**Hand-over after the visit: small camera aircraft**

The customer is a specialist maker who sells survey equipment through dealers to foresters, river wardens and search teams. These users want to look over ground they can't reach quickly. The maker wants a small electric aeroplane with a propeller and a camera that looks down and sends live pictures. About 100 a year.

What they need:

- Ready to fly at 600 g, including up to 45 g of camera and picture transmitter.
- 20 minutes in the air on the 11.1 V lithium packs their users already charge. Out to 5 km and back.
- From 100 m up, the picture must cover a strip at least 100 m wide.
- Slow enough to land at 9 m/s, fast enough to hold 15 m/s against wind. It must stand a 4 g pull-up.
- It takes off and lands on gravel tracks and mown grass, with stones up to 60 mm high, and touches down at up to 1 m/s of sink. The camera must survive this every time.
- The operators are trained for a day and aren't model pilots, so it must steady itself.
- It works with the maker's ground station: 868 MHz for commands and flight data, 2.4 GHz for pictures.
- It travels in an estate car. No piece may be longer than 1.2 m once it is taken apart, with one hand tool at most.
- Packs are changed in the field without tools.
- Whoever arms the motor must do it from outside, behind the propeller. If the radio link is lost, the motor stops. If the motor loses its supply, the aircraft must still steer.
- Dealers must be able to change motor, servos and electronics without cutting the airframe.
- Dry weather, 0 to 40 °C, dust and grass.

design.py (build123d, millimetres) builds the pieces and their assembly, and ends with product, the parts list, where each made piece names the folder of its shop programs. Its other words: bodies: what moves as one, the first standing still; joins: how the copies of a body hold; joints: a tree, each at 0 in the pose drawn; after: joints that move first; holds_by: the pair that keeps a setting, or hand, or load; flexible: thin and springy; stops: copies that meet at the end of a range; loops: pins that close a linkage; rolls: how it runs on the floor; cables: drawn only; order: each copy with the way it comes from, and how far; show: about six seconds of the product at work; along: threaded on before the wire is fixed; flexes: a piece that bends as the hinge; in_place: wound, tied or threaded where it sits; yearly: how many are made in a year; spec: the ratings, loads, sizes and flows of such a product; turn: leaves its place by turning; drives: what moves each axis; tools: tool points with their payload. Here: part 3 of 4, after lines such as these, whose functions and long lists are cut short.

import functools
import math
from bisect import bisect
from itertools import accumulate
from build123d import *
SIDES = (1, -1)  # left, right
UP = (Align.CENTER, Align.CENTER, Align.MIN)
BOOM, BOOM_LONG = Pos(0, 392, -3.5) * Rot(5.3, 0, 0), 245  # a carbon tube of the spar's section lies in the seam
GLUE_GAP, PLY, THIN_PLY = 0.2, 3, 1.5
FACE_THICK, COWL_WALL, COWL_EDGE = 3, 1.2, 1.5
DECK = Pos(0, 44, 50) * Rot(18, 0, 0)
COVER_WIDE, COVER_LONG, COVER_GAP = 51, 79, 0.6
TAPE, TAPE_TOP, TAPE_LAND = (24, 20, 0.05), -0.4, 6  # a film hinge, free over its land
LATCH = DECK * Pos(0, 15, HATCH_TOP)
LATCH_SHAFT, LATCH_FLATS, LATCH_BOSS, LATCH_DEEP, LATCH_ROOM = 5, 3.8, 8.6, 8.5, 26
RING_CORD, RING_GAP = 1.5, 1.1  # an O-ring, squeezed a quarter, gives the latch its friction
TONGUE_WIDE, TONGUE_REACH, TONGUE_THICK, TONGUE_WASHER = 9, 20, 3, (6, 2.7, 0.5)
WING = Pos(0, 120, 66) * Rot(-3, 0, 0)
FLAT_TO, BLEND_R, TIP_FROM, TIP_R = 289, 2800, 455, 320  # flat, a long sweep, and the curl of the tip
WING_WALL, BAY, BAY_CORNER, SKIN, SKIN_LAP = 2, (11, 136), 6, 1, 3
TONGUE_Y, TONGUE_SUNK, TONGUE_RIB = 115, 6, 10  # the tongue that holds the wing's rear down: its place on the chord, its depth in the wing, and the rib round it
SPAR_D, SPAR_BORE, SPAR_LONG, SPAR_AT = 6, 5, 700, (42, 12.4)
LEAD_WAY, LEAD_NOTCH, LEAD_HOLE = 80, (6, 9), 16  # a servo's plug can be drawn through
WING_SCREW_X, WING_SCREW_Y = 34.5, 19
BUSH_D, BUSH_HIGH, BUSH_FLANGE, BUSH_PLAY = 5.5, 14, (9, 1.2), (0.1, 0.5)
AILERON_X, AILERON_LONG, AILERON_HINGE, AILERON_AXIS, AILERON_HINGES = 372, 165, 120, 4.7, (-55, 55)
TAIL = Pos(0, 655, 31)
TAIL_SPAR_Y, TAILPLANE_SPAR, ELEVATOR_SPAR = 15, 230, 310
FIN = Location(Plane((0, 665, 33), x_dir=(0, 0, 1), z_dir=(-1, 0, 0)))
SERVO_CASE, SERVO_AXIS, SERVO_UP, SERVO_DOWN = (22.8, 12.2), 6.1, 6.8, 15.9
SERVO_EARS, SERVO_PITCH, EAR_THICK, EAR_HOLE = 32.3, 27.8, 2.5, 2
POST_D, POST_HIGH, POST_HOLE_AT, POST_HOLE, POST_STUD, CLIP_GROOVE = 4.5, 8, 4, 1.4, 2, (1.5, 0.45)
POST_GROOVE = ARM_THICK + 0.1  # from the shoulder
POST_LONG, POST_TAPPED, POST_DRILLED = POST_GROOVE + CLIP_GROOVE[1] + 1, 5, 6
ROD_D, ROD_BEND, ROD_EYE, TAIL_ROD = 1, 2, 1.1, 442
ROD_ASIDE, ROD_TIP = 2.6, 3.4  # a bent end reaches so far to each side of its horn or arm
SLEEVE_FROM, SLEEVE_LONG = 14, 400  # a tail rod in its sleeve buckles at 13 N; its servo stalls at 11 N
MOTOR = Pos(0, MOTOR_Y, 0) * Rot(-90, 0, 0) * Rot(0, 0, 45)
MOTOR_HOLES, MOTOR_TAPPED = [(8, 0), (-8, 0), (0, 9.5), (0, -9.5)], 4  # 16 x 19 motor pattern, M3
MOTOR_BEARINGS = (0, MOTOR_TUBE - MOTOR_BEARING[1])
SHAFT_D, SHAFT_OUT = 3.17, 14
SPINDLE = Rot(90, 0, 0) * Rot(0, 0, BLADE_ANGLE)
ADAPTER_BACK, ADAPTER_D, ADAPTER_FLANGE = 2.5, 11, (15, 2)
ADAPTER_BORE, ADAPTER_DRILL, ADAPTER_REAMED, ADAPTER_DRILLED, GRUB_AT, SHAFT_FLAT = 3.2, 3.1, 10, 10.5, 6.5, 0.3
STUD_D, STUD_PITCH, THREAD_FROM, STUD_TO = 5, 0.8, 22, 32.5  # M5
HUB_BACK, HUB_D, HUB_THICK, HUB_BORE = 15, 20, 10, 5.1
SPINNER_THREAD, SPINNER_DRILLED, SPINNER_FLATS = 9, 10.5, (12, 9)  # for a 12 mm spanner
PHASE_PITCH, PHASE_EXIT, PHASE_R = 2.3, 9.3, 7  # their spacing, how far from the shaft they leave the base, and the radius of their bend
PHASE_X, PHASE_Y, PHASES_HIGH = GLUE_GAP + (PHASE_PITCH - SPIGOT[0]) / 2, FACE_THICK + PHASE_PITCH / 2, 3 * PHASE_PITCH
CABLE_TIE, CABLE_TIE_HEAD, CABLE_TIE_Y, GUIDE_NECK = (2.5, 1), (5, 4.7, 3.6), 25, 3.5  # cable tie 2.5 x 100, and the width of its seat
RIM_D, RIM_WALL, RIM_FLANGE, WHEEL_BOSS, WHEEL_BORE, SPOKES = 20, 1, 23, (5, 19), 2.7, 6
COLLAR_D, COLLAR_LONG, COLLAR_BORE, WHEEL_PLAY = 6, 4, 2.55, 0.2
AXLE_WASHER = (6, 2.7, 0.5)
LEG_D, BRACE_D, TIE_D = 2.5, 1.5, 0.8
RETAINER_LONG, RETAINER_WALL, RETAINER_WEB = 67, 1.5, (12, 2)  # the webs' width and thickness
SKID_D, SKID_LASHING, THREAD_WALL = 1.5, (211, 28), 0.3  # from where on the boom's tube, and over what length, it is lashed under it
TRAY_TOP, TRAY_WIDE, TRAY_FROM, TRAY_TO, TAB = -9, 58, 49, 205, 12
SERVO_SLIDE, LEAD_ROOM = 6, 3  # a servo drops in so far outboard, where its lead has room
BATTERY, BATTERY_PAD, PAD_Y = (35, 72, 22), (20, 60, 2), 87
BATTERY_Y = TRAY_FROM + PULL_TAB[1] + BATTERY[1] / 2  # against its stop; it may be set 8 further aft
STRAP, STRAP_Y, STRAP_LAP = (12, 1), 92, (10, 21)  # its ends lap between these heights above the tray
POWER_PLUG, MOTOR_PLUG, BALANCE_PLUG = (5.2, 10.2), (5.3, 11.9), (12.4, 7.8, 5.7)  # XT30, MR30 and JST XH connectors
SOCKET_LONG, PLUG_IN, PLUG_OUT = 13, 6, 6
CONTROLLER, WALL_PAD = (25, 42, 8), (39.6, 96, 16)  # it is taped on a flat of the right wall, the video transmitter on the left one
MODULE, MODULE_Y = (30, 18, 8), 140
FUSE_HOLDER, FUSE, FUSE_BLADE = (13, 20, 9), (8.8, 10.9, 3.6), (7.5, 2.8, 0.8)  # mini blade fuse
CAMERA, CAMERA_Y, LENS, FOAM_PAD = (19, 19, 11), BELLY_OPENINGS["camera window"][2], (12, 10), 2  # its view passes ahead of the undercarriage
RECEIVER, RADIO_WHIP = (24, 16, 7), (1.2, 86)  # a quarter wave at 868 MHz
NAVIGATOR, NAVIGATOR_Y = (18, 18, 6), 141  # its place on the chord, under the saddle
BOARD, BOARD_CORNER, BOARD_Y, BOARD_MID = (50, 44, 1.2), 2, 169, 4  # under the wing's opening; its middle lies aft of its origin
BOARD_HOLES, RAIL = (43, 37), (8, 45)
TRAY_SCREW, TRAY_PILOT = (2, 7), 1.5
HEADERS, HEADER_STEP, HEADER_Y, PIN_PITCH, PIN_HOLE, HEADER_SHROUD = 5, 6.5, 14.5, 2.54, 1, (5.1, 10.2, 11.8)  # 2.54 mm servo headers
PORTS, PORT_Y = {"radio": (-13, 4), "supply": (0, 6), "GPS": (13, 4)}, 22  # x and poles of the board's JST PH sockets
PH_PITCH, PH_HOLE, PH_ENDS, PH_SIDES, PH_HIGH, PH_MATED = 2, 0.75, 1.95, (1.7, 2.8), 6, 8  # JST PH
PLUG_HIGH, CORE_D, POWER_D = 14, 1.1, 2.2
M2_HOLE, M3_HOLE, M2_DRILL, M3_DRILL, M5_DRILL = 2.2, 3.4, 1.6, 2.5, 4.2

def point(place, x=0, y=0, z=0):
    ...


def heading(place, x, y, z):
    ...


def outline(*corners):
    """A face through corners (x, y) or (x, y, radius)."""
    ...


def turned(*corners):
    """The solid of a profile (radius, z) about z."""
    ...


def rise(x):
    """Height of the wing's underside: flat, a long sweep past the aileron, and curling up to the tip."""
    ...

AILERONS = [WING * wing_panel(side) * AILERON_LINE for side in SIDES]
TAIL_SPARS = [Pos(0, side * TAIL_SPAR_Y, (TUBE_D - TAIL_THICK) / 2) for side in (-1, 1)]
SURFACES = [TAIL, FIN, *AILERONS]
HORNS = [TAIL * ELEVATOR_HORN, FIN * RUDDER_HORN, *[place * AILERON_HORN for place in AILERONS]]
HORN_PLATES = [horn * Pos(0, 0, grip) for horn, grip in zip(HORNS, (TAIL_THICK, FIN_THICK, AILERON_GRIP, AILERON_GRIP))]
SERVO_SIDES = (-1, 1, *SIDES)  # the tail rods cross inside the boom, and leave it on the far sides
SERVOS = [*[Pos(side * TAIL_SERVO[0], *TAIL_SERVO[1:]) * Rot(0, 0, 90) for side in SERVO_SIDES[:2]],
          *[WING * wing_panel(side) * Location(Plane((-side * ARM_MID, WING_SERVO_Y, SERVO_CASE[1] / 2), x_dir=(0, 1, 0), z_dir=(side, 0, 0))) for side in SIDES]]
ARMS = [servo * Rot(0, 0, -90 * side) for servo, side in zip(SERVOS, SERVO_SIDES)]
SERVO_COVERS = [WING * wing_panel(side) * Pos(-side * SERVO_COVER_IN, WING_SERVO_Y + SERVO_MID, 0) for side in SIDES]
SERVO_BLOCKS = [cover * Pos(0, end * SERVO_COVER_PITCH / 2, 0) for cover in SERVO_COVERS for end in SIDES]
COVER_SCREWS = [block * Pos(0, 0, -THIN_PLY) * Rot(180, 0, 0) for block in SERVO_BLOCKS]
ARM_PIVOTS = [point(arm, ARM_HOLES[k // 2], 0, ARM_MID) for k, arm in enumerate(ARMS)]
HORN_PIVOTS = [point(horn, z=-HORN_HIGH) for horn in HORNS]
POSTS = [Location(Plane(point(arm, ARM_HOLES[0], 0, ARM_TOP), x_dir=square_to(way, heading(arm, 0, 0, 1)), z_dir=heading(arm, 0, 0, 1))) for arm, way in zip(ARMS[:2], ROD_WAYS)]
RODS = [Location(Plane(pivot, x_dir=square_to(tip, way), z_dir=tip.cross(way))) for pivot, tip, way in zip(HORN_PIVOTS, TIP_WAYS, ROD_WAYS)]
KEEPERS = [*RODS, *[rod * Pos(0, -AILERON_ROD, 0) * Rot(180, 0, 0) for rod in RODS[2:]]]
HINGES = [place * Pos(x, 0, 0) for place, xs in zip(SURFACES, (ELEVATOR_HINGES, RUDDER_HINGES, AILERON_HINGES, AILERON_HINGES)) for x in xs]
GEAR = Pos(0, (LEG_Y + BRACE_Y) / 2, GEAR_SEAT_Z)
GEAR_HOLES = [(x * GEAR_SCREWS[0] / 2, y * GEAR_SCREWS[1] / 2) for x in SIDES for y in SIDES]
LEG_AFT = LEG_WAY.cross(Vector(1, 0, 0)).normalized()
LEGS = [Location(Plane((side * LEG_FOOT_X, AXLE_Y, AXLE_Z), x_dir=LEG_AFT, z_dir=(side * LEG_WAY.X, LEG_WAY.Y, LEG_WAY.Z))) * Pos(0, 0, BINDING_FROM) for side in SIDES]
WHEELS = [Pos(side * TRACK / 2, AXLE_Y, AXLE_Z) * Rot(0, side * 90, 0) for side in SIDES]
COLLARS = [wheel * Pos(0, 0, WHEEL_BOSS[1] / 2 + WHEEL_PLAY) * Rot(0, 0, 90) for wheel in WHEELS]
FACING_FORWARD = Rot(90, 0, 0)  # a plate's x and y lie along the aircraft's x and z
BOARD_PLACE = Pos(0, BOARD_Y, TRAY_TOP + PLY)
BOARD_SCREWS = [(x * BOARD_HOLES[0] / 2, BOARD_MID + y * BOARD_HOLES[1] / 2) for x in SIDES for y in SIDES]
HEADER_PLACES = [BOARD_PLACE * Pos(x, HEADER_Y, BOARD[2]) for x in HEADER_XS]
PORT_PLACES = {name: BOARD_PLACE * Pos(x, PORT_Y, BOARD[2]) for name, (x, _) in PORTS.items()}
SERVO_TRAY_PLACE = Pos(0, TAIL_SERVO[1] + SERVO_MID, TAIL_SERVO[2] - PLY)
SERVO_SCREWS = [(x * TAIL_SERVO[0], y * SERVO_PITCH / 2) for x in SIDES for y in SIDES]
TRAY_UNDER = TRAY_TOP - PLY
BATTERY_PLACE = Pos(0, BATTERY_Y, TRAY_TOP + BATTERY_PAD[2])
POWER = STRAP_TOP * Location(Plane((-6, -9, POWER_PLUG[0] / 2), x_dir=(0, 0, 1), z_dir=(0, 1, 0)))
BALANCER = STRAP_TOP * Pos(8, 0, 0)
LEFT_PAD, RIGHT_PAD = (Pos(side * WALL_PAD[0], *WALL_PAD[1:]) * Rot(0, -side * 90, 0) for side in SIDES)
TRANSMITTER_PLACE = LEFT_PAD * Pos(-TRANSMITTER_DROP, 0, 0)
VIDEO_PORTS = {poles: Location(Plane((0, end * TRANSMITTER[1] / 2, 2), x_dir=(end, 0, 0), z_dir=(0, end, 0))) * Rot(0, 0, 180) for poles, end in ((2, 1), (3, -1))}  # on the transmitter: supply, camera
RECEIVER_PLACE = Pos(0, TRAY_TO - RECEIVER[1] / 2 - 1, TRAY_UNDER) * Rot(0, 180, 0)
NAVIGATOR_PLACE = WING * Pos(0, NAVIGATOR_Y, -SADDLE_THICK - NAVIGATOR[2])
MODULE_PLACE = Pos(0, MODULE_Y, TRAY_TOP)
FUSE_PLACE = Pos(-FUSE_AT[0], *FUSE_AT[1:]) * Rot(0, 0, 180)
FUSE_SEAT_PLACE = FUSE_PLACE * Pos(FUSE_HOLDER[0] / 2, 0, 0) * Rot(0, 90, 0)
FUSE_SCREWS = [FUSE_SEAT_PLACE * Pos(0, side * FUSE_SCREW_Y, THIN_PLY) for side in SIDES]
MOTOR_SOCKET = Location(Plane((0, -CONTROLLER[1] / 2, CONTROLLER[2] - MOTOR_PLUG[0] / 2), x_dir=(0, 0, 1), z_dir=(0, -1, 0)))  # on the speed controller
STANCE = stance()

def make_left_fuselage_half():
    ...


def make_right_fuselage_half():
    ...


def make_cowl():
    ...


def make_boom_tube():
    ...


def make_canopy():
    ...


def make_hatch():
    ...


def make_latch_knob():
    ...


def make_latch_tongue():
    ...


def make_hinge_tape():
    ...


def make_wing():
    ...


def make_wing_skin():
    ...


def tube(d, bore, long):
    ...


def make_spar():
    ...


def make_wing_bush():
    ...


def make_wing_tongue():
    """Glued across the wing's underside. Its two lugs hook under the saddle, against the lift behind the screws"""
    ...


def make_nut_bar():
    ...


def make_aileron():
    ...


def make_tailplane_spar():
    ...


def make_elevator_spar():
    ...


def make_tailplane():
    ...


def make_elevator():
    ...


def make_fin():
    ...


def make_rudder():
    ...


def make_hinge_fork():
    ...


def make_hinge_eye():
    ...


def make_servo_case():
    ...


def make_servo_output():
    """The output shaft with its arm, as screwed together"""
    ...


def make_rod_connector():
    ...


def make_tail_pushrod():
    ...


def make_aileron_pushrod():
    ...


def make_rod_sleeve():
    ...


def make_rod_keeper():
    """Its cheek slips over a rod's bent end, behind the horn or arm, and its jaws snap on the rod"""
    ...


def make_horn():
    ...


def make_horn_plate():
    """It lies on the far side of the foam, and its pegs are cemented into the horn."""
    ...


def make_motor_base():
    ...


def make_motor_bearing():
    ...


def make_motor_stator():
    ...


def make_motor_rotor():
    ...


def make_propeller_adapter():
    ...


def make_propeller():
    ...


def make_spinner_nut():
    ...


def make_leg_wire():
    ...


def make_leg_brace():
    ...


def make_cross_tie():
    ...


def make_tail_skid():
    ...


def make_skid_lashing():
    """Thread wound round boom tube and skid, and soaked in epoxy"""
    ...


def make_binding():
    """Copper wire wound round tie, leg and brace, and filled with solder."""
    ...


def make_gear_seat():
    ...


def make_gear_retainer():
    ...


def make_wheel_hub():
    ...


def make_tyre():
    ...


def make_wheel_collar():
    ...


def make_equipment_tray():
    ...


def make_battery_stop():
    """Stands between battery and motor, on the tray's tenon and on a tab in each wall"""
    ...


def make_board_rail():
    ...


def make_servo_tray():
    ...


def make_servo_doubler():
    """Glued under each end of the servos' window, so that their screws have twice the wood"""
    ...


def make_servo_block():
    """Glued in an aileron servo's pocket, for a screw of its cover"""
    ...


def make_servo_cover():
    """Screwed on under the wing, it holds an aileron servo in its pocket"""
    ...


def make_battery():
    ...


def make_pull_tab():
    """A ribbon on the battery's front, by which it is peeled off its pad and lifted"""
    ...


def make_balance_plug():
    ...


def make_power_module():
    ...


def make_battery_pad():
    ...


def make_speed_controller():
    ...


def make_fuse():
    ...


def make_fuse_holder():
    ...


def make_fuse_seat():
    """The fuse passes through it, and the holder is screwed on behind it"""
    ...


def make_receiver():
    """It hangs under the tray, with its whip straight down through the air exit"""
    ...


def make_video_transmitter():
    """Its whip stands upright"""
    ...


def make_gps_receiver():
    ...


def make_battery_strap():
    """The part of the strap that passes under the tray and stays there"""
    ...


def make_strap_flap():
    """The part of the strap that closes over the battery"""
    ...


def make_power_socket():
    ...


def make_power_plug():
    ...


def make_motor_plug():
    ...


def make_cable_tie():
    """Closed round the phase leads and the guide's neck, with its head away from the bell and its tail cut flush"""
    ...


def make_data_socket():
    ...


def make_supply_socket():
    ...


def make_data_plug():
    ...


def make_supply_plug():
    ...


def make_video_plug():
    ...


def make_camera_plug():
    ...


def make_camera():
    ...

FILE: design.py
def make_foam_pad():
    with BuildPart() as pad:
        with BuildSketch():
            RectangleRounded(*CAMERA[:2], 2)
        extrude(amount=FOAM_PAD)
    return pad.part


def make_autopilot_board():
    with BuildPart() as board:
        with BuildSketch():
            with Locations((0, BOARD_MID)):
                RectangleRounded(*BOARD[:2], BOARD_CORNER)
            with Locations(*BOARD_SCREWS):
                Circle(M2_HOLE / 2, mode=Mode.SUBTRACT)
            with Locations((0, HEADER_Y)):
                with GridLocations(HEADER_STEP, PIN_PITCH, HEADERS, 3):
                    Circle(PIN_HOLE / 2, mode=Mode.SUBTRACT)
            for x, poles in PORTS.values():
                with Locations((x, PORT_Y)):
                    with GridLocations(PH_PITCH, 0, poles, 1):
                        Circle(PH_HOLE / 2, mode=Mode.SUBTRACT)
        extrude(amount=BOARD[2])
    return board.part


def servo_key(play):
    """The outline of a servo plug, with its polarising bevels."""
    x, y = PIN_PITCH / 2 + play, 1.5 * PIN_PITCH + 0.1 + play
    return outline((-x, -y), (x - 0.8, -y), (x, 0.8 - y), (x, y - 0.8), (x - 0.8, y), (-x, y))


def make_pin_header():
    with BuildPart() as header:
        Box(*HEADER_SHROUD, align=UP)
        extrude(Plane.XY.offset(PIN_PITCH) * servo_key(0.1), amount=HEADER_SHROUD[2], mode=Mode.SUBTRACT)
        with Locations((0, 0, -3)):
            with GridLocations(0, PIN_PITCH, 1, 3):
                Box(0.64, 0.64, 11.5, align=UP)
    return header.part


def make_servo_plug():
    with BuildPart() as plug:
        extrude(servo_key(0), amount=PLUG_HIGH)
        with GridLocations(0, PIN_PITCH, 1, 3):
            Box(0.6, 0.64, 6.5, align=UP, mode=Mode.SUBTRACT)  # its contacts spring on the pins
    return plug.part


# ---------------------------------------------------------------- standard parts

def screw(d, long, head, high, socket=None):
    """A round-headed screw with a hexagon socket, or else a cross recess."""
    with BuildPart() as part:
        add(turned((0, -long), (0.38 * d, -long), (d / 2, 0.12 * d - long), (d / 2, 0), (head / 2, 0), (head / 2, high, 0.8 * high), (0, high)))
        with BuildSketch(Plane.XY.offset(high)):
            if socket:
                RegularPolygon(socket / 2, 6, major_radius=False)
            else:
                Rectangle(d, d / 4)
                Rectangle(d / 4, d)
        extrude(amount=-0.6 * high, mode=Mode.SUBTRACT)
    return part.part


def make_motor_screw():
    return screw(3, 6, 5.7, 1.65, 2)


def make_wing_screw():
    return screw(3, 20, 5.7, 1.65, 2)


def make_tray_screw():
    return screw(*TRAY_SCREW, 3.8, 1.6)


def make_tapping_screw():
    return screw(2.2, 6.5, 4.2, 1.8)


def grub(d, long, socket):
    with BuildPart() as part:
        add(turned((0, -long), (0.38 * d, -long), (d / 2, 0.12 * d - long), (d / 2, 0), (0, 0)))
        with BuildSketch():
            RegularPolygon(socket / 2, 6, major_radius=False)
        extrude(amount=-0.4 * long, mode=Mode.SUBTRACT)
    return part.part


def make_set_screw():
    return grub(2, 3, 0.9)


def make_adapter_screw():
    return grub(3, 4, 1.5)


def make_axle_washer():
    return tube(*AXLE_WASHER)


def make_e_clip():
    with BuildPart() as clip:
        with BuildSketch():
            Circle(2)
            Circle(CLIP_GROOVE[0] / 2, mode=Mode.SUBTRACT)
            Rectangle(2, 1.3, align=(Align.MIN, Align.CENTER), mode=Mode.SUBTRACT)
        extrude(amount=0.4)
    return clip.part


def make_wing_insert():
    return turned((1.5, 0), (1.5, -5), (2, -5), (2, 0))


def make_tongue_washer():
    return tube(*TONGUE_WASHER)


def make_friction_ring():
    with BuildPart() as ring:
        Torus((LATCH_SHAFT + RING_CORD) / 2, RING_CORD / 2)
    return ring.part


if __name__ == "__main__":
    def placed(piece, *places):
        return [STANCE * place * piece for place in places]

    wing_screws = [WING * Pos(side * WING_SCREW_X, WING_SCREW_Y, 0) for side in SIDES]
    tongue = LATCH * Pos(0, 0, -LATCH_DEEP - RING_GAP - TONGUE_THICK)
    assembly = Compound(children=[
        STANCE * make_left_fuselage_half(),  # Left fuselage half-1
        STANCE * make_right_fuselage_half(),  # Right fuselage half-1
        STANCE * make_cowl(),  # Cowl-1
        STANCE * BOOM * Rot(-90, 0, 0) * make_boom_tube(),  # Boom tube-1
        STANCE * DECK * make_canopy(),  # Canopy-1
        STANCE * LATCH * make_hatch(),  # Hatch-1
        STANCE * DECK * Pos(0, COVER_LONG + COVER_GAP / 2, TAPE_TOP - TAPE[2]) * make_hinge_tape(),  # Hinge tape-1
        STANCE * LATCH * make_latch_knob(),  # Latch knob-1
        STANCE * tongue * make_latch_tongue(),  # Latch tongue-1
        STANCE * LATCH * Pos(0, 0, -LATCH_DEEP - RING_GAP / 2) * make_friction_ring(),  # Friction ring-1
        STANCE * tongue * Pos(0, 0, -TONGUE_WASHER[2]) * make_tongue_washer(),  # Tongue washer-1
        STANCE * WING * make_wing(),  # Wing-1
        STANCE * WING * make_wing_skin(),  # Wing skin-1
        STANCE * WING * Pos(-SPAR_LONG / 2, *SPAR_AT) * Rot(0, 90, 0) * make_spar(),  # Spar-1
        STANCE * WING * Pos(0, TONGUE_Y + PLY / 2, 0) * FACING_FORWARD * make_wing_tongue(),  # Wing tongue-1
        STANCE * WING * Pos(0, WING_SCREW_Y, 0) * make_nut_bar(),  # Nut bar-1
        *placed(make_wing_bush(), *wing_screws),  # Wing bush
        *placed(make_wing_insert(), *wing_screws),  # Wing insert
        *placed(make_wing_screw(), *[place * Pos(0, 0, BUSH_HIGH) for place in wing_screws]),  # Wing screw, locking patch
        *placed(make_aileron(), *AILERONS),  # Aileron
        STANCE * TAIL * make_tailplane(),  # Tailplane-1
        STANCE * TAIL * make_elevator(),  # Elevator-1
        STANCE * TAIL * TAIL_SPARS[0] * Rot(0, 90, 0) * Pos(0, 0, -TAILPLANE_SPAR / 2) * make_tailplane_spar(),  # Tailplane spar-1
        STANCE * TAIL * TAIL_SPARS[1] * Rot(0, 90, 0) * Pos(0, 0, -ELEVATOR_SPAR / 2) * make_elevator_spar(),  # Elevator spar-1
        STANCE * FIN * make_fin(),  # Fin-1
        STANCE * FIN * make_rudder(),  # Rudder-1
        *placed(make_hinge_fork(), *HINGES),  # Hinge fork
        *placed(make_hinge_eye(), *HINGES),  # Hinge eye
        *placed(make_servo_case(), *SERVOS),  # Servo case
        *placed(make_servo_output(), *ARMS),  # Servo output
        *placed(make_servo_block(), *SERVO_BLOCKS),  # Servo block
        *placed(make_servo_cover(), *SERVO_COVERS),  # Servo cover
        *placed(make_rod_connector(), *POSTS),  # Rod connector
        *placed(make_e_clip(), *[post * Pos(0, 0, -POST_GROOVE - 0.42) for post in POSTS]),  # E-clip
        *placed(make_set_screw(), *[post * Pos(0, 0, POST_HOLE_AT + ROD_D / 2 + 3) for post in POSTS]),  # Set screw, thread lock
        *placed(make_tail_pushrod(), *RODS[:2]),  # Tail pushrod
        *placed(make_aileron_pushrod(), *RODS[2:]),  # Aileron pushrod
        *placed(make_rod_sleeve(), *[rod * Pos(-ROD_ASIDE, -SLEEVE_FROM, 0) * FACING_FORWARD for rod in RODS[:2]]),  # Rod sleeve
        *placed(make_rod_keeper(), *KEEPERS),  # Rod keeper

        *placed(make_horn(), *HORNS),  # Horn
        *placed(make_horn_plate(), *HORN_PLATES),  # Horn plate
        STANCE * MOTOR * make_motor_base(),  # Motor base-1
        STANCE * MOTOR * make_motor_stator(),  # Motor stator-1
        *placed(make_motor_bearing(), *[MOTOR * Pos(0, 0, z) for z in MOTOR_BEARINGS]),  # Motor bearing
        STANCE * MOTOR * make_motor_rotor(),  # Motor rotor-1
        *placed(make_motor_screw(), *[MOTOR * Pos(*at, -FACE_THICK) * Rot(180, 0, 0) for at in MOTOR_HOLES]),  # Motor screw, locking patch
        STANCE * SPINDLE * make_propeller_adapter(),  # Propeller adapter-1
        *placed(make_adapter_screw(), *[SPINDLE * Pos(0, 0, GRUB_AT) * Rot(0, side * 90, 0) * Pos(0, 0, SHAFT_D / 2 - flat + 4) for side, flat in zip(SIDES, (SHAFT_FLAT, 0))]),  # Adapter screw, thread lock
        STANCE * SPINDLE * Pos(0, 0, HUB_BACK + HUB_THICK / 2) * make_propeller(),  # Propeller-1
        STANCE * SPINDLE * Pos(0, 0, HUB_BACK + HUB_THICK) * make_spinner_nut(),  # Spinner nut-1
        STANCE * make_leg_wire(),  # Leg wire-1
        STANCE * make_leg_brace(),  # Leg brace-1
        STANCE * make_cross_tie(),  # Cross tie-1
        *placed(make_binding(), *LEGS),  # Binding
        STANCE * GEAR * make_gear_seat(),  # Gear seat-1
        STANCE * GEAR * make_gear_retainer(),  # Gear retainer-1
        *placed(make_tapping_screw(), *[GEAR * Pos(*at, -RETAINER_WEB[1]) * Rot(180, 0, 0) for at in GEAR_HOLES], tongue * Pos(0, 0, -TONGUE_WASHER[2]) * Rot(180, 0, 0), *FUSE_SCREWS, *COVER_SCREWS),  # Tapping screw
        *placed(make_axle_washer(), *[wheel * Pos(0, 0, -WHEEL_BOSS[1] / 2 - WHEEL_PLAY - AXLE_WASHER[2]) for wheel in WHEELS]),  # Axle washer
        *placed(make_wheel_hub(), *WHEELS),  # Wheel hub
        *placed(make_tyre(), *WHEELS),  # Tyre
        *placed(make_wheel_collar(), *COLLARS),  # Wheel collar
        *placed(make_set_screw(), *[collar * Pos(LEG_D / 2 + 3, 0, COLLAR_LONG / 2) * Rot(0, 90, 0) for collar in COLLARS]),  # Set screw, thread lock
        STANCE * make_tail_skid(),  # Tail skid-1
        STANCE * BOOM * Pos(0, SKID_LASHING[0], 0) * FACING_FORWARD * make_skid_lashing(),  # Skid lashing-1
        STANCE * Pos(0, 0, TRAY_UNDER) * make_equipment_tray(),  # Equipment tray-1
        STANCE * Pos(0, TRAY_FROM, 0) * FACING_FORWARD * make_battery_stop(),  # Battery stop-1
        STANCE * SERVO_TRAY_PLACE * make_servo_tray(),  # Servo tray-1
        STANCE * BOARD_PLACE * make_autopilot_board(),  # Autopilot board-1
        *placed(make_pin_header(), *HEADER_PLACES),  # Pin header
        *placed(make_servo_plug(), *[header * Pos(0, 0, PIN_PITCH) for header in HEADER_PLACES]),  # Servo plug
        *placed(make_data_socket(), PORT_PLACES["radio"], PORT_PLACES["GPS"]),  # Data socket
        *placed(make_data_plug(), PORT_PLACES["radio"], PORT_PLACES["GPS"]),  # Data plug
        STANCE * PORT_PLACES["supply"] * make_supply_socket(),  # Supply socket-1
        STANCE * PORT_PLACES["supply"] * make_supply_plug(),  # Supply plug-1
        *placed(make_board_rail(), *[Pos(side * BOARD_HOLES[0] / 2, BOARD_Y + BOARD_MID, TRAY_TOP) for side in SIDES]),  # Board rail
        *placed(make_servo_doubler(), *[SERVO_TRAY_PLACE * Pos(0, 0, -PLY) * Rot(0, 0, turn) for turn in (0, 180)]),  # Servo doubler
        *placed(make_tray_screw(), *[BOARD_PLACE * Pos(*at, BOARD[2]) for at in BOARD_SCREWS], *[SERVO_TRAY_PLACE * Pos(*at, PLY + EAR_THICK) for at in SERVO_SCREWS]),  # Tray screw
        STANCE * Pos(0, PAD_Y, TRAY_TOP) * make_battery_pad(),  # Battery pad-1
        STANCE * BATTERY_PLACE * make_battery(),  # Battery-1
        STANCE * Pos(0, STRAP_Y, TRAY_TOP) * make_battery_strap(),  # Battery strap-1
        STANCE * Pos(0, STRAP_Y, TRAY_TOP) * make_strap_flap(),  # Strap flap-1
        STANCE * BATTERY_PLACE * Pos(0, -BATTERY[1] / 2, 0) * make_pull_tab(),  # Pull tab-1
        STANCE * BALANCER * make_balance_plug(),  # Balance plug-1
        STANCE * MODULE_PLACE * make_power_module(),  # Power module-1
        STANCE * POWER * make_power_socket(),  # Power socket-1
        STANCE * POWER * make_power_plug(),  # Power plug-1
        STANCE * FUSE_PLACE * make_fuse_holder(),  # Fuse holder-1
        STANCE * FUSE_SEAT_PLACE * make_fuse_seat(),  # Fuse seat-1
        STANCE * FUSE_PLACE * Pos(FUSE_HOLDER[0] / 2, 0, 0) * make_fuse(),  # Fuse-1
        STANCE * RIGHT_PAD * make_speed_controller(),  # Speed controller-1
        STANCE * RIGHT_PAD * MOTOR_SOCKET * make_motor_plug(),  # Motor plug-1
        STANCE * Pos(PHASE_X, CABLE_TIE_Y, 0) * make_cable_tie(),  # Cable tie-1
        STANCE * RECEIVER_PLACE * make_receiver(),  # Receiver-1
        STANCE * NAVIGATOR_PLACE * make_gps_receiver(),  # GPS receiver-1
        STANCE * Pos(0, CAMERA_Y, TRAY_UNDER - FOAM_PAD) * make_foam_pad(),  # Foam pad-1
        STANCE * Pos(0, CAMERA_Y, TRAY_UNDER - FOAM_PAD) * make_camera(),  # Camera-1
        STANCE * TRANSMITTER_PLACE * make_video_transmitter(),  # Video transmitter-1
        STANCE * TRANSMITTER_PLACE * VIDEO_PORTS[2] * make_video_plug(),  # Video plug-1
        STANCE * TRANSMITTER_PLACE * VIDEO_PORTS[3] * make_camera_plug(),  # Camera plug-1
    ])


# ---------------------------------------------------------------- the product

def spot(x=0, y=0, z=0, on=Pos()):
    return list(point(STANCE * on, x, y, z))


def way(x=0, y=0, z=0, on=Pos()):
    return list(heading(STANCE * on, x, y, z))


def copies(name, *numbers):
    return [f"{name}-{n}" for n in numbers]


def made(name, material, finish, **more):
    return {name: {"folder": name.lower().replace(" ", "_"), "material": material, "finish": finish, **more}}


def bought(name, what, material, finish, grams, **more):
    return {name: {"bought": what, "material": material, "finish": finish, "grams": grams, **more}}


def put(names, comes, travel):
    return {"put": [names] if isinstance(names, str) else names, "from": comes, "travel": travel}


def group(name, first, *steps):
    return {"group": name, "steps": [{"put": [first] if isinstance(first, str) else first}, *steps]}


def tangents(points, start_way, end_way):
    turns = ((b - a).normalized() + (c - b).normalized() for a, b, c in zip(points, points[1:], points[2:]))
    return [w.normalized() for w in (Vector(start_way), *turns, Vector(end_way))]


def lead(d, colour, start, start_way, *on):
    """A cable from start, through points, to an end with its direction."""
    points = [Vector(p) for p in (start, *on[:-1])]
    return {"d": d, "finish": colour + " rubber", "through": [["frame", spot(*p), way(*w)] for p, w in zip(points, tangents(points, start_way, on[-1]))]}


def ribbon(colours, start, start_way, *on, wide, fan=CORE_D):
    """Cores side by side. At the end they lie along wide, at the pitch fan."""
    points = [Vector(p) for p in (start, *on[:-1])]
    ways = tangents(points, start_way, on[-1])
    offsets = [Vector(wide)]
    for later, earlier in zip(ways[::-1], ways[-2::-1]):
        offsets.insert(0, offsets[0] - (later + earlier) * (offsets[0].dot(earlier) / (1 + later.dot(earlier))))
    pitches = [CORE_D] * (len(points) - 1) + [fan]
    cores = [[p + offset * ((k - (len(colours) - 1) / 2) * pitch) for p, offset, pitch in zip(points, offsets, pitches)] for k in range(len(colours))]
    return [lead(CORE_D, colour, core[0], start_way, *core[1:], on[-1]) for colour, core in zip(colours, cores)]


def servo_lead(header, start, start_way, *through):
    """Signal, 5 V and ground, ending in a plug on the board."""
    top = point(HEADER_PLACES[header], z=PIN_PITCH + PLUG_HIGH)
    return ribbon(("orange", "red", "brown"), start, start_way, *through, top, (0, 0, -1), wide=(0, 1, 0), fan=PIN_PITCH)


def ph_lead(port, colours, start, start_way, *through):
    """Ends in the JST PH plug at a port; the colours begin at pin 1."""
    return ribbon(colours, start, start_way, *through, point(port, z=PH_MATED), heading(port, 0, 0, -1), wide=heading(port, -1, 0, 0), fan=PH_PITCH)


def phase_lead(colour, z):
    """Flat on the cowl's face as far as the bell's rim, then round the guide, through the cable tie and up to the plug."""
    bend = [Pos(PHASE_X + PHASE_R, PHASE_Y + PHASE_R, z) * Rot(0, 0, turn) * Pos(-PHASE_R, 0, 0) for turn in (90, 60, 30, 0)]
    tie = [Pos(PHASE_X, CABLE_TIE_Y + end * CABLE_TIE_HEAD[1] / 2, z) for end in (-1, 1)]
    plug = Pos(point(RIGHT_PAD * MOTOR_SOCKET, 0, 1.5 * z, SOCKET_LONG + PLUG_OUT))
    places = [Pos(-PHASE_EXIT, PHASE_Y, z) * Rot(0, 0, 90), *bend, *tie, Pos(-27.5, 42, 8 + 1.4 * z) * Rot(42, 0, 30), plug]
    return {"d": POWER_D, "finish": colour + " rubber", "through": [["frame", spot(on=place), way(y=1, on=place)] for place in places]}


def controller_end(below):
    """On the speed controller's rear face, so far below its middle."""
    return point(RIGHT_PAD, below, CONTROLLER[1] / 2, CONTROLLER[2] / 2)


def fuse_end(aft):
    return point(FUSE_PLACE, -2.5, -aft, FUSE_HOLDER[2] / 2)


def aileron_lead(side, servo):
    """Laid in the ribs' notches. Its 210 mm in the cabin let the wing be lifted off and set aside before it is unplugged."""
    outlet = point(servo, SERVO_AXIS, 0, 1.5 - SERVO_DOWN)
    inside = [point(WING, side * x, LEAD_WAY + 0.2, rise(x) + SKIN + LEAD_NOTCH[1] / 2 + lift) for x, lift in ((AILERON_X - 35, 0.8), (318, 0), (FLAT_TO, 0), (170, 0), (100, 0), (36, 0), (12, 0))]
    loop = [(side * x, y, z) for x, y, z in ((5, 193, 50), (8, 160, 50), (10, 118, 49), (17, 106, 47), (24, 118, 45), (23, 148, 38), (15, 174, 28))]
    return servo_lead(2 + 2 * side, outlet, heading(servo, 1, 0, -1.2), *inside, point(WING, side * 4, LEAD_WAY, -2), *loop)


LEFT, RIGHT, AFT, FORWARD, ABOVE, BELOW = way(x=1), way(x=-1), way(y=1), way(y=-1), way(z=1), way(z=-1)
MOTOR_SCREW, WING_SCREW = "Motor screw, locking patch", "Wing screw, locking patch"  # nylon patches: a liquid lock would craze the plastic beside them
SET_SCREW, ADAPTER_SCREW = "Set screw, thread lock", "Adapter screw, thread lock"
HALVES = ["Left fuselage half-1", "Right fuselage half-1"]
CONTROLS = ["elevator", "rudder", "left aileron", "right aileron"]
SURFACE_COPIES = ["Elevator-1", "Rudder-1", "Aileron-1", "Aileron-2"]
FIXED_COPIES = ["Tailplane-1", "Fin-1", "Wing-1", "Wing-1"]
ROD_COPIES = [*copies("Tail pushrod", 1, 2), *copies("Aileron pushrod", 1, 2)]
HINGE_NUMBERS = [(1, 2, 3, 4), (5, 6), (7, 8), (9, 10)]
ROD_PIECES = [[f"{piece}-{k + 1}" for piece in ("Rod sleeve", "Rod keeper", "Rod connector", "E-clip", SET_SCREW)] for k in (0, 1)] + [copies("Rod keeper", k + 1, k + 3) for k in (2, 3)]
SERVO_THROWS = (17, 29, 36, 36)  # for 15 degrees at the elevator, 25 at the rudder and 20 at the ailerons
SERIAL = ("red", "yellow", "green", "black")  # 5 V, from the processor, to the processor, ground
MOTOR_NAME = "brushless outrunner motor 2212, 920 KV, 11.1 V, 15 A, 150 W, rear shaft 3.17"
SERVO_NAME = "hobby servo micro 9 g, plastic gears 250:1, potentiometer, 4.8 V, 0.15 N m"
HINGE_NAME = "model aircraft hinge point 2 mm, nylon, with pin"
STRAP_NAME = "hook-and-loop strap 12 x 150"
BOARD_SOCKETS = [*copies("Pin header", *range(1, HEADERS + 1)), *copies("Data socket", 1, 2), "Supply socket-1"]
BOARD_PLUGS = [*copies("Servo plug", *range(1, HEADERS + 1)), *copies("Data plug", 1, 2), "Supply plug-1"]
AILERON_PLUGS = copies("Servo plug", 1, HEADERS)
WHEEL_NAME = "model aircraft wheel 43 x 16, foam tyre on a nylon hub, for a 2.5 mm axle"
FOAM = ("foam", "white plastic")  # rigid foam board of 150 g/l, stiff enough for 2 mm walls (the skin: foam sheet); walls, mass and balance are worked for it
PRINTED = ("PA12", "white plastic")


def horn_plate(k):
    return put(f"Horn plate-{k + 1}", way(z=1, on=HORNS[k]), 10)


def hang_surface(k):
    spar = [put("Elevator spar-1", BELOW, 6)] if CONTROLS[k] == "elevator" else []
    horn = [put(f"Horn-{k + 1}", way(z=-1, on=HORNS[k]), 10), horn_plate(k)] if "aileron" in CONTROLS[k] else []
    hinges = [put([f"Hinge fork-{n}", f"Hinge eye-{n}"], way(y=-1, on=SURFACES[k]), 14) for n in HINGE_NUMBERS[k]]
    return [group(CONTROLS[k], SURFACE_COPIES[k], *spar, *horn, *hinges), put("@" + CONTROLS[k], way(y=1, on=SURFACES[k]), 70)]


def tail_servo(k):
    """It drops through the tray outboard, with its lead, and slides in under its screws."""
    return [group(CONTROLS[k] + " servo", [f"Servo case-{k + 1}", f"Servo output-{k + 1}"], put(f"Rod connector-{k + 1}", ABOVE, 6), put(f"E-clip-{k + 1}", way(x=-1, on=POSTS[k]), 6)),
            {"put": [f"@{CONTROLS[k]} servo"], "path": [way(x=SERVO_SIDES[k] * SERVO_SLIDE), way(z=90)]}]


def keeper(n, k):
    return {"put": [f"Rod keeper-{n}"], "path": [way(x=3.5, on=RODS[k]), way(z=-15, on=HORNS[k])]}


def tail_rod(k):
    """With its horn on it, it slides through its trough into the connector. The back plate's pegs then fix the horn."""
    return [group(CONTROLS[k] + " rod", ROD_COPIES[k], put(f"Rod sleeve-{k + 1}", way(y=-1, on=RODS[k]), TAIL_ROD), put(f"Horn-{k + 1}", way(x=1, on=RODS[k]), 8), keeper(k + 1, k)),
            put(f"@{CONTROLS[k]} rod", way(y=1, on=RODS[k]), TAIL_ROD), horn_plate(k), put(f"{SET_SCREW}-{k + 1}", ABOVE, 5)]


def aileron_rod(k):
    return [{"put": [ROD_COPIES[k]], "path": [way(x=-5, on=RODS[k]), way(z=-20, on=HORNS[k])]}, keeper(k + 1, k), keeper(k + 3, k)]


product = {
    "name": "Small fixed-wing reconnaissance UAV (electric aircraft)",
    "yearly": 100,
    "pieces": {
        **{name: piece for each in ("Left fuselage half", "Right fuselage half", "Canopy", "Wing", "Wing skin", "Aileron", "Tailplane", "Elevator", "Fin", "Rudder") for name, piece in made(each, *FOAM).items()},
        **{name: piece for each in ("Cowl", "Hatch", "Nut bar", "Wing bush", "Gear seat", "Gear retainer", "Servo block") for name, piece in made(each, *PRINTED).items()},
        **made("Hinge tape", "PET", "white plastic", flexible=True),
        **made("Latch knob", "PA12", "black plastic"),
        **made("Latch tongue", "PA12", "black plastic"),
        **made("Wing tongue", "plywood", "plywood"),
        **made("Battery stop", "plywood", "plywood"),
        **made("Equipment tray", "plywood", "plywood"),
        **made("Servo tray", "plywood", "plywood"),
        **made("Board rail", "plywood", "plywood"),
        **made("Servo doubler", "plywood", "plywood"),
        **made("Servo cover", "plywood", "plywood"),
        **made("Fuse seat", "plywood", "plywood"),
        **made("Tail pushrod", "stainless spring steel 301", "stainless steel"),
        **made("Aileron pushrod", "stainless spring steel 301", "stainless steel"),
        **made("Rod connector", "brass C360", "brass", threads=[{"male": False, "d": 2, "pitch": 0.4, "from": [0, 0, POST_HIGH], "to": [0, 0, POST_HIGH - POST_TAPPED]}]),
        **made("Propeller adapter", "aluminium 6061-T6", "black anodised", threads=[
            {"male": True, "d": STUD_D, "pitch": STUD_PITCH, "from": [0, 0, THREAD_FROM], "to": [0, 0, STUD_TO]},
            {"male": False, "d": 3, "pitch": 0.5, "from": [ADAPTER_D / 2, 0, GRUB_AT], "to": [-ADAPTER_D / 2, 0, GRUB_AT]}]),
        **made("Spinner nut", "aluminium 6061-T6", "polished aluminium", threads=[{"male": False, "d": STUD_D, "pitch": STUD_PITCH, "from": [0, 0, 0], "to": [0, 0, SPINNER_THREAD]}]),
        **{name: piece for each in ("Leg wire", "Leg brace", "Cross tie") for name, piece in made(each, "spring steel", "tin").items()},  # music wire
        **made("Tail skid", "stainless spring steel 301", "stainless steel"),
        **made("Wheel collar", "brass C360", "blackened brass", threads=[{"male": False, "d": 2, "pitch": 0.4, "from": [COLLAR_D / 2, 0, COLLAR_LONG / 2], "to": [-COLLAR_D / 2, 0, COLLAR_LONG / 2]}]),
        **made("Foam pad", "foam", "dark grey rubber"),
        **made("Autopilot board", "FR4", "green"),
        **bought("Propeller", "three-blade model aircraft propeller 9 x 5, bore 5", "PA6-GF30", "black plastic", 12),
        **bought("Wheel hub", WHEEL_NAME, "PA6", "grey plastic", 2.2),
        **bought("Tyre", WHEEL_NAME, "foam", "#6b7774 rubber", 2.6),
        **bought("Horn", "control horn for foam models, 13 high, for a 1 mm rod", "ABS", "white plastic", 0.5),
        **bought("Horn plate", "pegged back plate of the control horn", "ABS", "white plastic", 0.2),
        **bought("Motor base", MOTOR_NAME, "aluminium 7075", "black anodised", 6.5, threads=[{"male": False, "d": 3, "pitch": 0.5, "from": [x, y, 0], "to": [x, y, MOTOR_TAPPED]} for x, y in MOTOR_HOLES]),
        **bought("Motor stator", MOTOR_NAME, "copper on silicon steel", "copper", 22),
        **bought("Motor bearing", MOTOR_NAME, "bearing steel", "steel", 0.8),
        **bought("Motor rotor", MOTOR_NAME, "aluminium and steel", "grey anodised", 23),
        **bought("Servo case", SERVO_NAME, "PA6, glass-filled", "blue plastic", 8.3),
        **bought("Servo output", SERVO_NAME, "acetal (POM)", "white plastic", 0.7),
        **bought("Hinge fork", HINGE_NAME, "PA6", "white plastic", 0.07),
        **bought("Hinge eye", HINGE_NAME, "PA6", "white plastic", 0.05),
        **bought("Spar", "pultruded carbon tube 6 x 5 x 700", "carbon fibre", "black plastic", 9.4),
        **bought("Boom tube", "pultruded carbon tube 6 x 5 x 245", "carbon fibre", "black plastic", 3.3),
        **bought("Tailplane spar", "pultruded carbon tube 2.5 x 1.2 x 230", "carbon fibre", "black plastic", 1.3),
        **bought("Elevator spar", "pultruded carbon tube 2.5 x 1.2 x 310", "carbon fibre", "black plastic", 1.8),
        **bought("Rod sleeve", "pultruded carbon tube 2.5 x 1.2 x 400, painted", "carbon fibre", "light grey paint", 2.3),
        **bought("Rod keeper", "snap-on keeper clip for a 1 mm pushrod", "PA6", "white plastic", 0.09),
        **bought("Skid lashing", "polyester thread 0.3", "fabric", "black fabric", 0.15),
        **bought("Binding", "tinned copper binding wire 0.4", "copper", "tin", 1.5),
        **bought("Battery", "lithium-polymer battery 3S, 11.1 V, 1.3 Ah, 20 C, with balance lead", "lithium-polymer cells in PVC sleeve", "blue plastic", 108),
        **bought("Battery pad", "self-adhesive hook-and-loop tape 20 x 60, both halves", "fabric", "black fabric", 0.8),
        **bought("Battery strap", STRAP_NAME, "fabric", "black fabric", 0.45),
        **bought("Strap flap", STRAP_NAME, "fabric", "black fabric", 0.35),
        **bought("Pull tab", "self-adhesive polyester ribbon 12 wide", "fabric", "red fabric", 0.15),
        **bought("Balance plug", "JST XH plug, four poles", "PA6 and brass", "white plastic", 0.4),
        **bought("Power module", "power module 2S to 4S 30 A, with voltage and current outputs, 5 V 5 A regulator and 1 A fused outlet", "board in PVC sleeve", "black plastic", 9),
        **bought("Power socket", "XT30 connector, male half, 15 A, 30 A peak", "PA6 and brass", "yellow plastic", 1),
        **bought("Power plug", "XT30 connector, female half, 15 A, 30 A peak", "PA6 and brass", "yellow plastic", 1),
        **bought("Fuse holder", "panel holder for a mini blade fuse, 20 A, with two screw holes in its face", "PA6 and brass", "black plastic", 2.5),
        **bought("Fuse", "mini blade fuse 20 A, 32 V", "PA6 and zinc", "yellow plastic", 0.6),
        **bought("Motor plug", "MR30 connector, three poles, 15 A, 30 A peak", "PA6 and brass", "yellow plastic", 1.2),
        "Cable tie": {"bought": "cable tie 2.5 x 100, nylon, 80 N", "material": "pa66", "finish": "natural white nylon", "grams": 0.3, "flexible": True},
        **bought("Speed controller", "brushless speed controller 20 A, 2S to 3S, with low-voltage cut-off and MR30 socket", "board in PVC sleeve", "red plastic", 16),
        **bought("Receiver", "long-range radio receiver 868 MHz with telemetry downlink, two-way serial, 5 V 1 W, with fail-safe", "board in ABS case", "orange plastic", 5),
        **bought("GPS receiver", "GPS module 18 x 18 with patch aerial, 5 V 0.2 W", "ceramic on FR4", "tan plastic", 5),
        **bought("Camera", "micro video camera 19 x 19 with M12 lens of 4.3 mm, 58 x 45 degrees, 5 V 0.6 W", "ABS and glass", "black plastic", 7),
        **bought("Video transmitter", "video transmitter 2.4 GHz, 7 to 15 V 2 W, with 5 V camera output, two JST PH sockets and whip aerial", "board in PVC sleeve", "black plastic", 7),
        **bought("Pin header", "pin header 1x3, 2.54 mm pitch, straight, with keyed shroud", "brass in PBT", "black plastic", 0.55),
        **bought("Data socket", "JST PH header, four poles, 2 A", "brass in PA6", "white plastic", 0.25),
        **bought("Supply socket", "JST PH header, six poles, 2 A", "brass in PA6", "white plastic", 0.35),
        **{name: piece for each, poles in (("Video plug", 2), ("Camera plug", 3), ("Data plug", 4), ("Supply plug", 6))
           for name, piece in bought(each, f"JST PH plug, {poles} poles, 2 A", "PA6 and brass", "white plastic", round(0.06 * poles, 2)).items()},
        **bought("Servo plug", "servo plug 1x3, 2.54 mm pitch, 3 A", "PA6 and brass", "black plastic", 0.35),
        MOTOR_SCREW: {"bought": "ISO7380 M3x6", "finish": "blackened steel"},
        WING_SCREW: {"bought": "ISO7380 M3x20", "finish": "blackened steel"},
        "Wing insert": {"bought": "INSERT M3x5"},
        "Tray screw": {"bought": "TAPPING 2x7"},
        "Tapping screw": {"bought": "TAPPING 2.2x6.5"},
        SET_SCREW: {"bought": "ISO4026 M2x3"},
        ADAPTER_SCREW: {"bought": "ISO4026 M3x4", "finish": "blackened steel"},
        "Axle washer": {"bought": "ISO7089 M2.5"},
        "E-clip": {"bought": "DIN6799 1.5"},
        "Friction ring": {"bought": "ORING 5x1.5"},
        "Tongue washer": {"bought": "ISO7089 M2.5"},
    },
    "bodies": {
        "frame": HALVES,
        "propeller": ["Motor rotor-1", "Propeller adapter-1", *copies(ADAPTER_SCREW, 1, 2), "Propeller-1", "Spinner nut-1"],
        "left wheel": ["Wheel hub-1", "Tyre-1"],
        "right wheel": ["Wheel hub-2", "Tyre-2"],
        "cover": ["Canopy-1", "Hatch-1"],
        "latch": ["Latch knob-1", "Latch tongue-1", "Friction ring-1", "Tongue washer-1", "Tapping screw-5"],
        **{name: [SURFACE_COPIES[k], f"Horn-{k + 1}", f"Horn plate-{k + 1}", *copies("Hinge eye", *HINGE_NUMBERS[k]), *(["Elevator spar-1"] if name == "elevator" else [])] for k, name in enumerate(CONTROLS)},
        **{name + " servo": [f"Servo output-{k + 1}"] for k, name in enumerate(CONTROLS)},
        **{name + " rod": [ROD_COPIES[k], *ROD_PIECES[k]] for k, name in enumerate(CONTROLS)},
    },
    "joins": [
        [*HALVES, "glue"],
        *[[half, piece + "-1", "glue"] for half in HALVES for piece in ("Cowl", "Equipment tray", "Battery stop", "Servo tray", "Nut bar", "Gear seat", "Boom tube", "Tail skid", "Tailplane", "Fin", "Hinge tape")],
        [HALVES[1], "Fuse seat-1", "glue"],  # epoxy
        ["Battery stop-1", "Equipment tray-1", "glue"],
        *[["Skid lashing-1", piece, "tie"] for piece in ("Boom tube-1", "Tail skid-1")],
        *[[f"{surface}-1", f"{surface} spar-1", "glue"] for surface in ("Tailplane", "Elevator")],
        ["Fin-1", "Tailplane-1", "glue"],
        *[["Canopy-1", piece, "glue"] for piece in ("Hatch-1", "Hinge tape-1")],
        *[["Wing-1", piece, "glue"] for piece in ("Wing skin-1", "Spar-1", "Wing tongue-1", *copies("Wing bush", 1, 2), *copies("Servo block", 1, 2, 3, 4))],
        *[[f"Servo cover-{n}", f"Servo case-{n + 2}", "glue"] for n in (1, 2)],  # double-sided tape, which peels off
        *[["Nut bar-1", insert, "press"] for insert in copies("Wing insert", 1, 2)],  # knurled, and melted in
        *[[FIXED_COPIES[k], f"Hinge fork-{n}", "glue"] for k, numbers in enumerate(HINGE_NUMBERS) for n in numbers],
        *[[SURFACE_COPIES[k], f"Hinge eye-{n}", "glue"] for k, numbers in enumerate(HINGE_NUMBERS) for n in numbers],
        *[[piece, f"Horn-{k + 1}", "glue"] for k in range(4) for piece in (SURFACE_COPIES[k], f"Horn plate-{k + 1}")],
        *[[ROD_COPIES[k], f"Rod sleeve-{k + 1}", "glue"] for k in (0, 1)],
        *[[rod, piece, "clamp"] for rod, pieces in zip(ROD_COPIES, ROD_PIECES) for piece in pieces if piece.startswith("Rod keeper")],
        *[[washer, "Leg wire-1", "solder"] for washer in copies("Axle washer", 1, 2)],
        *[[binding, wire, "solder"] for binding in copies("Binding", 1, 2) for wire in ("Leg wire-1", "Leg brace-1", "Cross tie-1")],  # soft solder, on the tinned wires
        *[[tray, piece, "glue"] for tray, name in (("Equipment tray-1", "Board rail"), ("Servo tray-1", "Servo doubler")) for piece in copies(name, 1, 2)],
        ["Battery-1", "Pull tab-1", "glue"],
        # The next five lines are adhesive or hook-and-loop tape, which peels off
        *[["Equipment tray-1", piece + "-1", "glue"] for piece in ("Receiver", "Power module", "Foam pad", "Battery pad")],
        ["Foam pad-1", "Camera-1", "glue"],
        *[["Strap flap-1", piece + "-1", "glue"] for piece in ("Battery strap", "Power socket", "Balance plug")],
        *[[half, "GPS receiver-1", "glue"] for half in HALVES],
        *[[half, piece + "-1", "glue"] for half, piece in zip(HALVES, ("Video transmitter", "Speed controller"))],
        *[["Battery strap-1", piece, "tie"] for piece in ("Battery-1", "Equipment tray-1")],  # a strap that opens
        ["Cable tie-1", "Cowl-1", "tie"],
        *[[socket, "Autopilot board-1", "solder"] for socket in BOARD_SOCKETS],
        # Plugs and fuse are held by their sprung contacts, and pull out by hand
        ["Power plug-1", "Power socket-1", "press"],
        ["Motor plug-1", "Speed controller-1", "press"],
        ["Fuse-1", "Fuse holder-1", "press"],
        *[[plug, socket, "press"] for plug, socket in zip(BOARD_PLUGS, BOARD_SOCKETS)],
        *[[plug, "Video transmitter-1", "press"] for plug in ("Video plug-1", "Camera plug-1")],
    ],
    "joints": [
        {"name": "propeller", "type": "hinge", "on": "frame", "moves": "propeller", "at": spot(y=15), "axis": FORWARD},
        *[{"name": name, "type": "hinge", "on": "frame", "moves": name, "at": spot(on=place), "axis": LEFT} for name, place in zip(("left wheel", "right wheel"), WHEELS)],
        {"name": "cover", "type": "hinge", "on": "frame", "moves": "cover", "at": spot(0, COVER_LONG + COVER_GAP / 2, TAPE_TOP, DECK), "axis": RIGHT, "range": [0, 170],
         "flexes": "Hinge tape-1", "after": {"latch": 90}, "holds_by": "hand"},
        {"name": "latch", "type": "hinge", "on": "cover", "moves": "latch", "at": spot(z=-4, on=LATCH), "axis": way(z=1, on=LATCH), "range": [0, 90], "holds_by": ["Friction ring-1", "Hatch-1"]},
        *[joint for k, name in enumerate(CONTROLS) for joint in (
            {"name": name + " servo", "type": "hinge", "on": "frame", "moves": name + " servo", "at": spot(z=SERVO_UP + 2, on=SERVOS[k]), "axis": way(z=1, on=SERVOS[k]), "range": [-SERVO_THROWS[k], SERVO_THROWS[k]]},
            {"name": name + " rod", "type": "ball" if name == "elevator" else "hinge", "on": name + " servo", "moves": name + " rod", "at": spot(*ARM_PIVOTS[k]), "axis": way(z=1, on=ARMS[k])},
            {"name": name, "type": "hinge", "on": "frame", "moves": name, "at": spot(on=SURFACES[k]), "axis": way(x=1, on=SURFACES[k])})],
    ],
    "stops": [{"joint": "latch", "at": at, "between": ["Latch tongue-1", "Hatch-1"]} for at in (0, 90)],
    "loops": [{"between": [name + " rod", name], "at": spot(*HORN_PIVOTS[k]), "axis": way(x=1, on=SURFACES[k]), **({"type": "ball"} if name == "elevator" else {})} for k, name in enumerate(CONTROLS)],
    "drives": [
        {"joint": "propeller", "by": ["Motor stator-1", "Motor rotor-1"], "rated": 0.1, "peak": 0.15, "speed": 54000, "brake": False},
        *[{"joint": name + " servo", "by": [f"Servo case-{k + 1}", f"Servo output-{k + 1}"], "rated": 0.05, "peak": 0.15, "speed": 500, "brake": False} for k, name in enumerate(CONTROLS)],
    ],
    "tools": [{"on": "Camera-1", "at": spot(0, CAMERA_Y, TRAY_UNDER - FOAM_PAD - CAMERA[2] - LENS[1]), "payload_kg": 0.045}],
    "rolls": {"along": [0, -1, 0], "wheels": [["left wheel", "Tyre-1"], ["right wheel", "Tyre-2"]]},

    # 11.1 V rail: battery (26 A) through the XT30 plug (15 A, 30 A peak) to the power module, which measures volts and amperes and feeds three branches.
    # Motor branch: through the 20 A fuse to the speed controller (20 A), and by its MR30 socket to the motor's three phases, 15 A at most.
    # The motor commutates from back-EMF and has no encoder or brake.
    # Video branch: the module's 1 A fused outlet to the transmitter (0.2 A), which gives the camera 5 V and takes its video on one lead.
    # 5 V rail: the module's regulator (5 A, ahead of the fuse) to socket J7 of the autopilot board, with both measurements; 3.1 A at most.
    # J1 right aileron, J2 elevator, J4 rudder and J5 left aileron servo (0.7 A each at stall; each holds its own driver and potentiometer).
    # J3 throttle: its lead has signal and ground only, which keeps the speed controller's own 5 V regulator off the rail.
    # J6 radio (commands up; position, height and charge down) and J8 GPS receiver, both two-way serial.
    # 3.3 V rail: the board's regulator, 0.1 A, for processor, gyro and barometer.
    # Stop: the fuse is the arming plug, pulled from outside and behind the propeller; it cuts the motor and leaves the controls alive.
    # Loss of the radio signal closes the throttle; pulling the XT30 plug cuts everything.
    # The cells are charged and levelled outside the aircraft, by the balance plug; the controller cuts the motor at 9.6 V.
    "cables": [
        # The loops on both sides of the XT30 pair let it be lifted out of the hatch
        *[lead(POWER_D, colour, (x - 6, BATTERY_Y + BATTERY[1] / 2, 4), (0, 1, 0), (x - 5, 139, 18), (x - 4, 128, 35), (x - 5, 113, 25), point(POWER, 0, x, SOCKET_LONG + PLUG_OUT), (0, -1, 0))
          for colour, x in (("red", 2.5), ("black", -2.5))],
        *ribbon(("black", "white", "yellow", "red"), (9, BATTERY_Y + BATTERY[1] / 2, 8), (0, 1, 0), (9, 129, 15), (8.5, 120, 22), point(BALANCER, 0, BALANCE_PLUG[1] / 2, 2), (0, -1, 0), wide=(1, 0, 0), fan=2.5),
        lead(POWER_D, "red", point(POWER, y=2.5), (0, -1, 0), (-15, 69, 23), (-25, 88, 26), (-19, 130, 22), point(MODULE_PLACE, -11, -1, MODULE[2]), (0, 0, -1)),
        lead(POWER_D, "black", point(POWER, y=-2.5), (0, -1, 0), (-17, 72, 19), (-26, 90, 21), (-18, 126, 16), point(MODULE_PLACE, -11, -6, MODULE[2]), (0, 0, -1)),
        lead(POWER_D, "red", point(MODULE_PLACE, -MODULE[0] / 2, 4, MODULE[2] / 2), (-1, 0, 0), (-26, 150, 3), (-28, 162, 16), (-32, 177, 15), fuse_end(5), (0, 0, -1)),
        lead(POWER_D, "red", fuse_end(-5), (0, 0, 1), (-34, 163, 12), (-34, 140, 17), controller_end(-1), (0, -1, 0)),
        lead(POWER_D, "black", point(MODULE_PLACE, -MODULE[0] / 2, -2, MODULE[2] / 2), (-1, 0, 0), (-29, 133, 3), controller_end(7), (0, -1, 0)),
        *[phase_lead(colour, z) for colour, z in (("red", -PHASE_PITCH), ("yellow", 0), ("black", PHASE_PITCH))],
        *ph_lead(TRANSMITTER_PLACE * VIDEO_PORTS[2], ("red", "black"), point(MODULE_PLACE, MODULE[0] / 2, 0, MODULE[2] / 2), (1, 0, 0), (30, 133, 4)),
        *ph_lead(TRANSMITTER_PLACE * VIDEO_PORTS[3], ("yellow", "red", "black"), (4, CAMERA_Y + CAMERA[1] / 2, -19.5), (0, 1, 0), (16, 79, -21), (29, 70, -19), (33, 57, -10), (34, 58, 1), (36.5, 68, 4)),
        *ph_lead(PORT_PLACES["supply"], ("red", "red", "blue", "white", "black", "black"), point(MODULE_PLACE, 4, 4, MODULE[2]), (0, 0, 1), (3, 152, 20), (1, 175, 33), (0, 190, 21)),
        *ph_lead(PORT_PLACES["radio"], SERIAL, point(RECEIVER_PLACE, 8, RECEIVER[1] / 2, RECEIVER[2] / 2), (0, 1, 0), (-16, 211, -16), (-28, 207, -15), (-33, 202, -4), (-27, 199, 11), (-16, 193, 14)),
        *ph_lead(PORT_PLACES["GPS"], SERIAL, point(NAVIGATOR_PLACE, 0, -NAVIGATOR[1] / 2, 2), (0, -1, 0), (6, 225, 47), (13, 200, 30)),
        *servo_lead(2, controller_end(-9), (0, 1, 0), (-26, 135, 27), (-10, 160, 22), (-2, 176, 21))[::2],
        *[core for side, servo in zip(SERVO_SIDES[:2], SERVOS) for core in servo_lead(
            2 + side, point(servo, SERVO_AXIS, 0, 4 - SERVO_DOWN), (0, 1, 0), (side * 14, 247, -17), (side * 25, 233, -17), (side * 30, 216, -14), (side * 32, 208.5, -4), (side * 29, 207, 12), (side * 14, 196, 26))],
        *[core for side, servo in zip(SIDES, SERVOS[2:]) for core in aileron_lead(side, servo)],
    ],
    "order": [
        {"put": [HALVES[0]]},
        group("equipment", "Equipment tray-1", put([*copies("Board rail", 1, 2), "Battery pad-1"], ABOVE, 10), put("Foam pad-1", BELOW, 10), put("Battery stop-1", FORWARD, 10), put("Battery strap-1", BELOW, 30)),
        put("@equipment", RIGHT, 80),
        group("servo tray", "Servo tray-1", put(copies("Servo doubler", 1, 2), BELOW, 5)),
        put("@servo tray", RIGHT, 80),
        group("nut bar", "Nut bar-1", put(copies("Wing insert", 1, 2), way(z=1, on=WING), 7)),
        put("@nut bar", RIGHT, 80),
        group("boom", "Boom tube-1", put("Tail skid-1", BELOW, 15), {"put": ["Skid lashing-1"], "in_place": "wound"}),
        put("@boom", RIGHT, 10),
        put(HALVES[1], RIGHT, 50),
        put("Gear seat-1", BELOW, 15),
        put("Cowl-1", FORWARD, 55),
        put("Fuse seat-1", RIGHT, 10),
        # From here on the equipment goes in by the hatch, the wing's opening or the belly, and comes out the same way
        {"put": ["Motor base-1", "Motor stator-1", *copies("Motor bearing", 1, 2), "Motor rotor-1"], "path": [way(y=14.5), way(z=17), way(y=50), way(z=70)]},
        put(copies(MOTOR_SCREW, 1, 2, 3, 4), FORWARD, 8),
        # XT30 socket, power module, fuse holder and speed controller are soldered into one harness on the bench
        {"put": ["Power module-1"], "path": [way(z=10), way(y=30), way(z=90)]},
        {"put": ["Fuse holder-1"], "path": [way(x=2.3), way(z=15), way(x=20), way(z=80)]},
        put(copies("Tapping screw", 6, 7), RIGHT, 12),
        *[{"put": [piece], "path": [way(x=-side * 30), way(z=90)]} for piece, side in zip(("Video transmitter-1", "Speed controller-1"), SIDES)],
        {"put": ["Motor plug-1"], "path": [way(y=-6.5), way(x=30), way(y=30), way(z=90)]},
        {"put": ["Cable tie-1"], "in_place": "tied"},  # the phase leads are laid behind their guide first; the tie is cut to take the motor out
        put("Camera-1", BELOW, 35),
        *[{"put": [plug], "path": [way(y=end * 6), way(x=-30), way(y=-end * 20), way(z=90)]} for plug, end in (("Video plug-1", 1), ("Camera plug-1", -1))],
        {"put": ["GPS receiver-1"], "path": [way(z=-1, on=WING), way(y=-30, on=WING), way(z=40, on=WING)]},
        group("board", "Autopilot board-1", put(BOARD_SOCKETS, ABOVE, 5)),
        put("@board", ABOVE, 100), put(copies("Tray screw", 1, 2, 3, 4), ABOVE, 100),
        *tail_servo(0), *tail_servo(1), put(copies("Tray screw", 5, 6, 7, 8), ABOVE, 80),
        group("tailplane", "Tailplane-1", put("Tailplane spar-1", BELOW, 6)),
        put("@tailplane", ABOVE, 20), put("Fin-1", ABOVE, 30),
        *hang_surface(0), *hang_surface(1), *tail_rod(0), *tail_rod(1),
        group("undercarriage", "Leg wire-1", put("Leg brace-1", way(*LEG_AFT), 10), put("Cross tie-1", way(*-LEG_AFT), 10), {"put": copies("Binding", 1, 2), "in_place": "wound"},
              *[step for n, side in zip((1, 2), (LEFT, RIGHT)) for step in (
                  put(f"Axle washer-{n}", side, 30), put([f"Wheel hub-{n}", f"Tyre-{n}"], side, 30), put(f"Wheel collar-{n}", side, 10), put(f"{SET_SCREW}-{n + 2}", way(x=1, on=COLLARS[n - 1]), 5))]),
        put("@undercarriage", BELOW, 20),
        {"put": ["Gear retainer-1"], "path": [way(z=-14), way(y=60)]},
        put(copies("Tapping screw", 1, 2, 3, 4), BELOW, 10),
        put("Receiver-1", BELOW, 35),
        put([plug for plug in BOARD_PLUGS if plug not in AILERON_PLUGS], ABOVE, 90),
        put("Propeller adapter-1", FORWARD, 15), *[put(f"{ADAPTER_SCREW}-{n}", way(x=side, on=SPINDLE), 6) for n, side in zip((1, 2), SIDES)],
        put("Propeller-1", FORWARD, 20), put("Spinner nut-1", FORWARD, 12),
        group("battery", "Battery-1", put("Pull tab-1", way(y=-1, z=0.2), 25)),
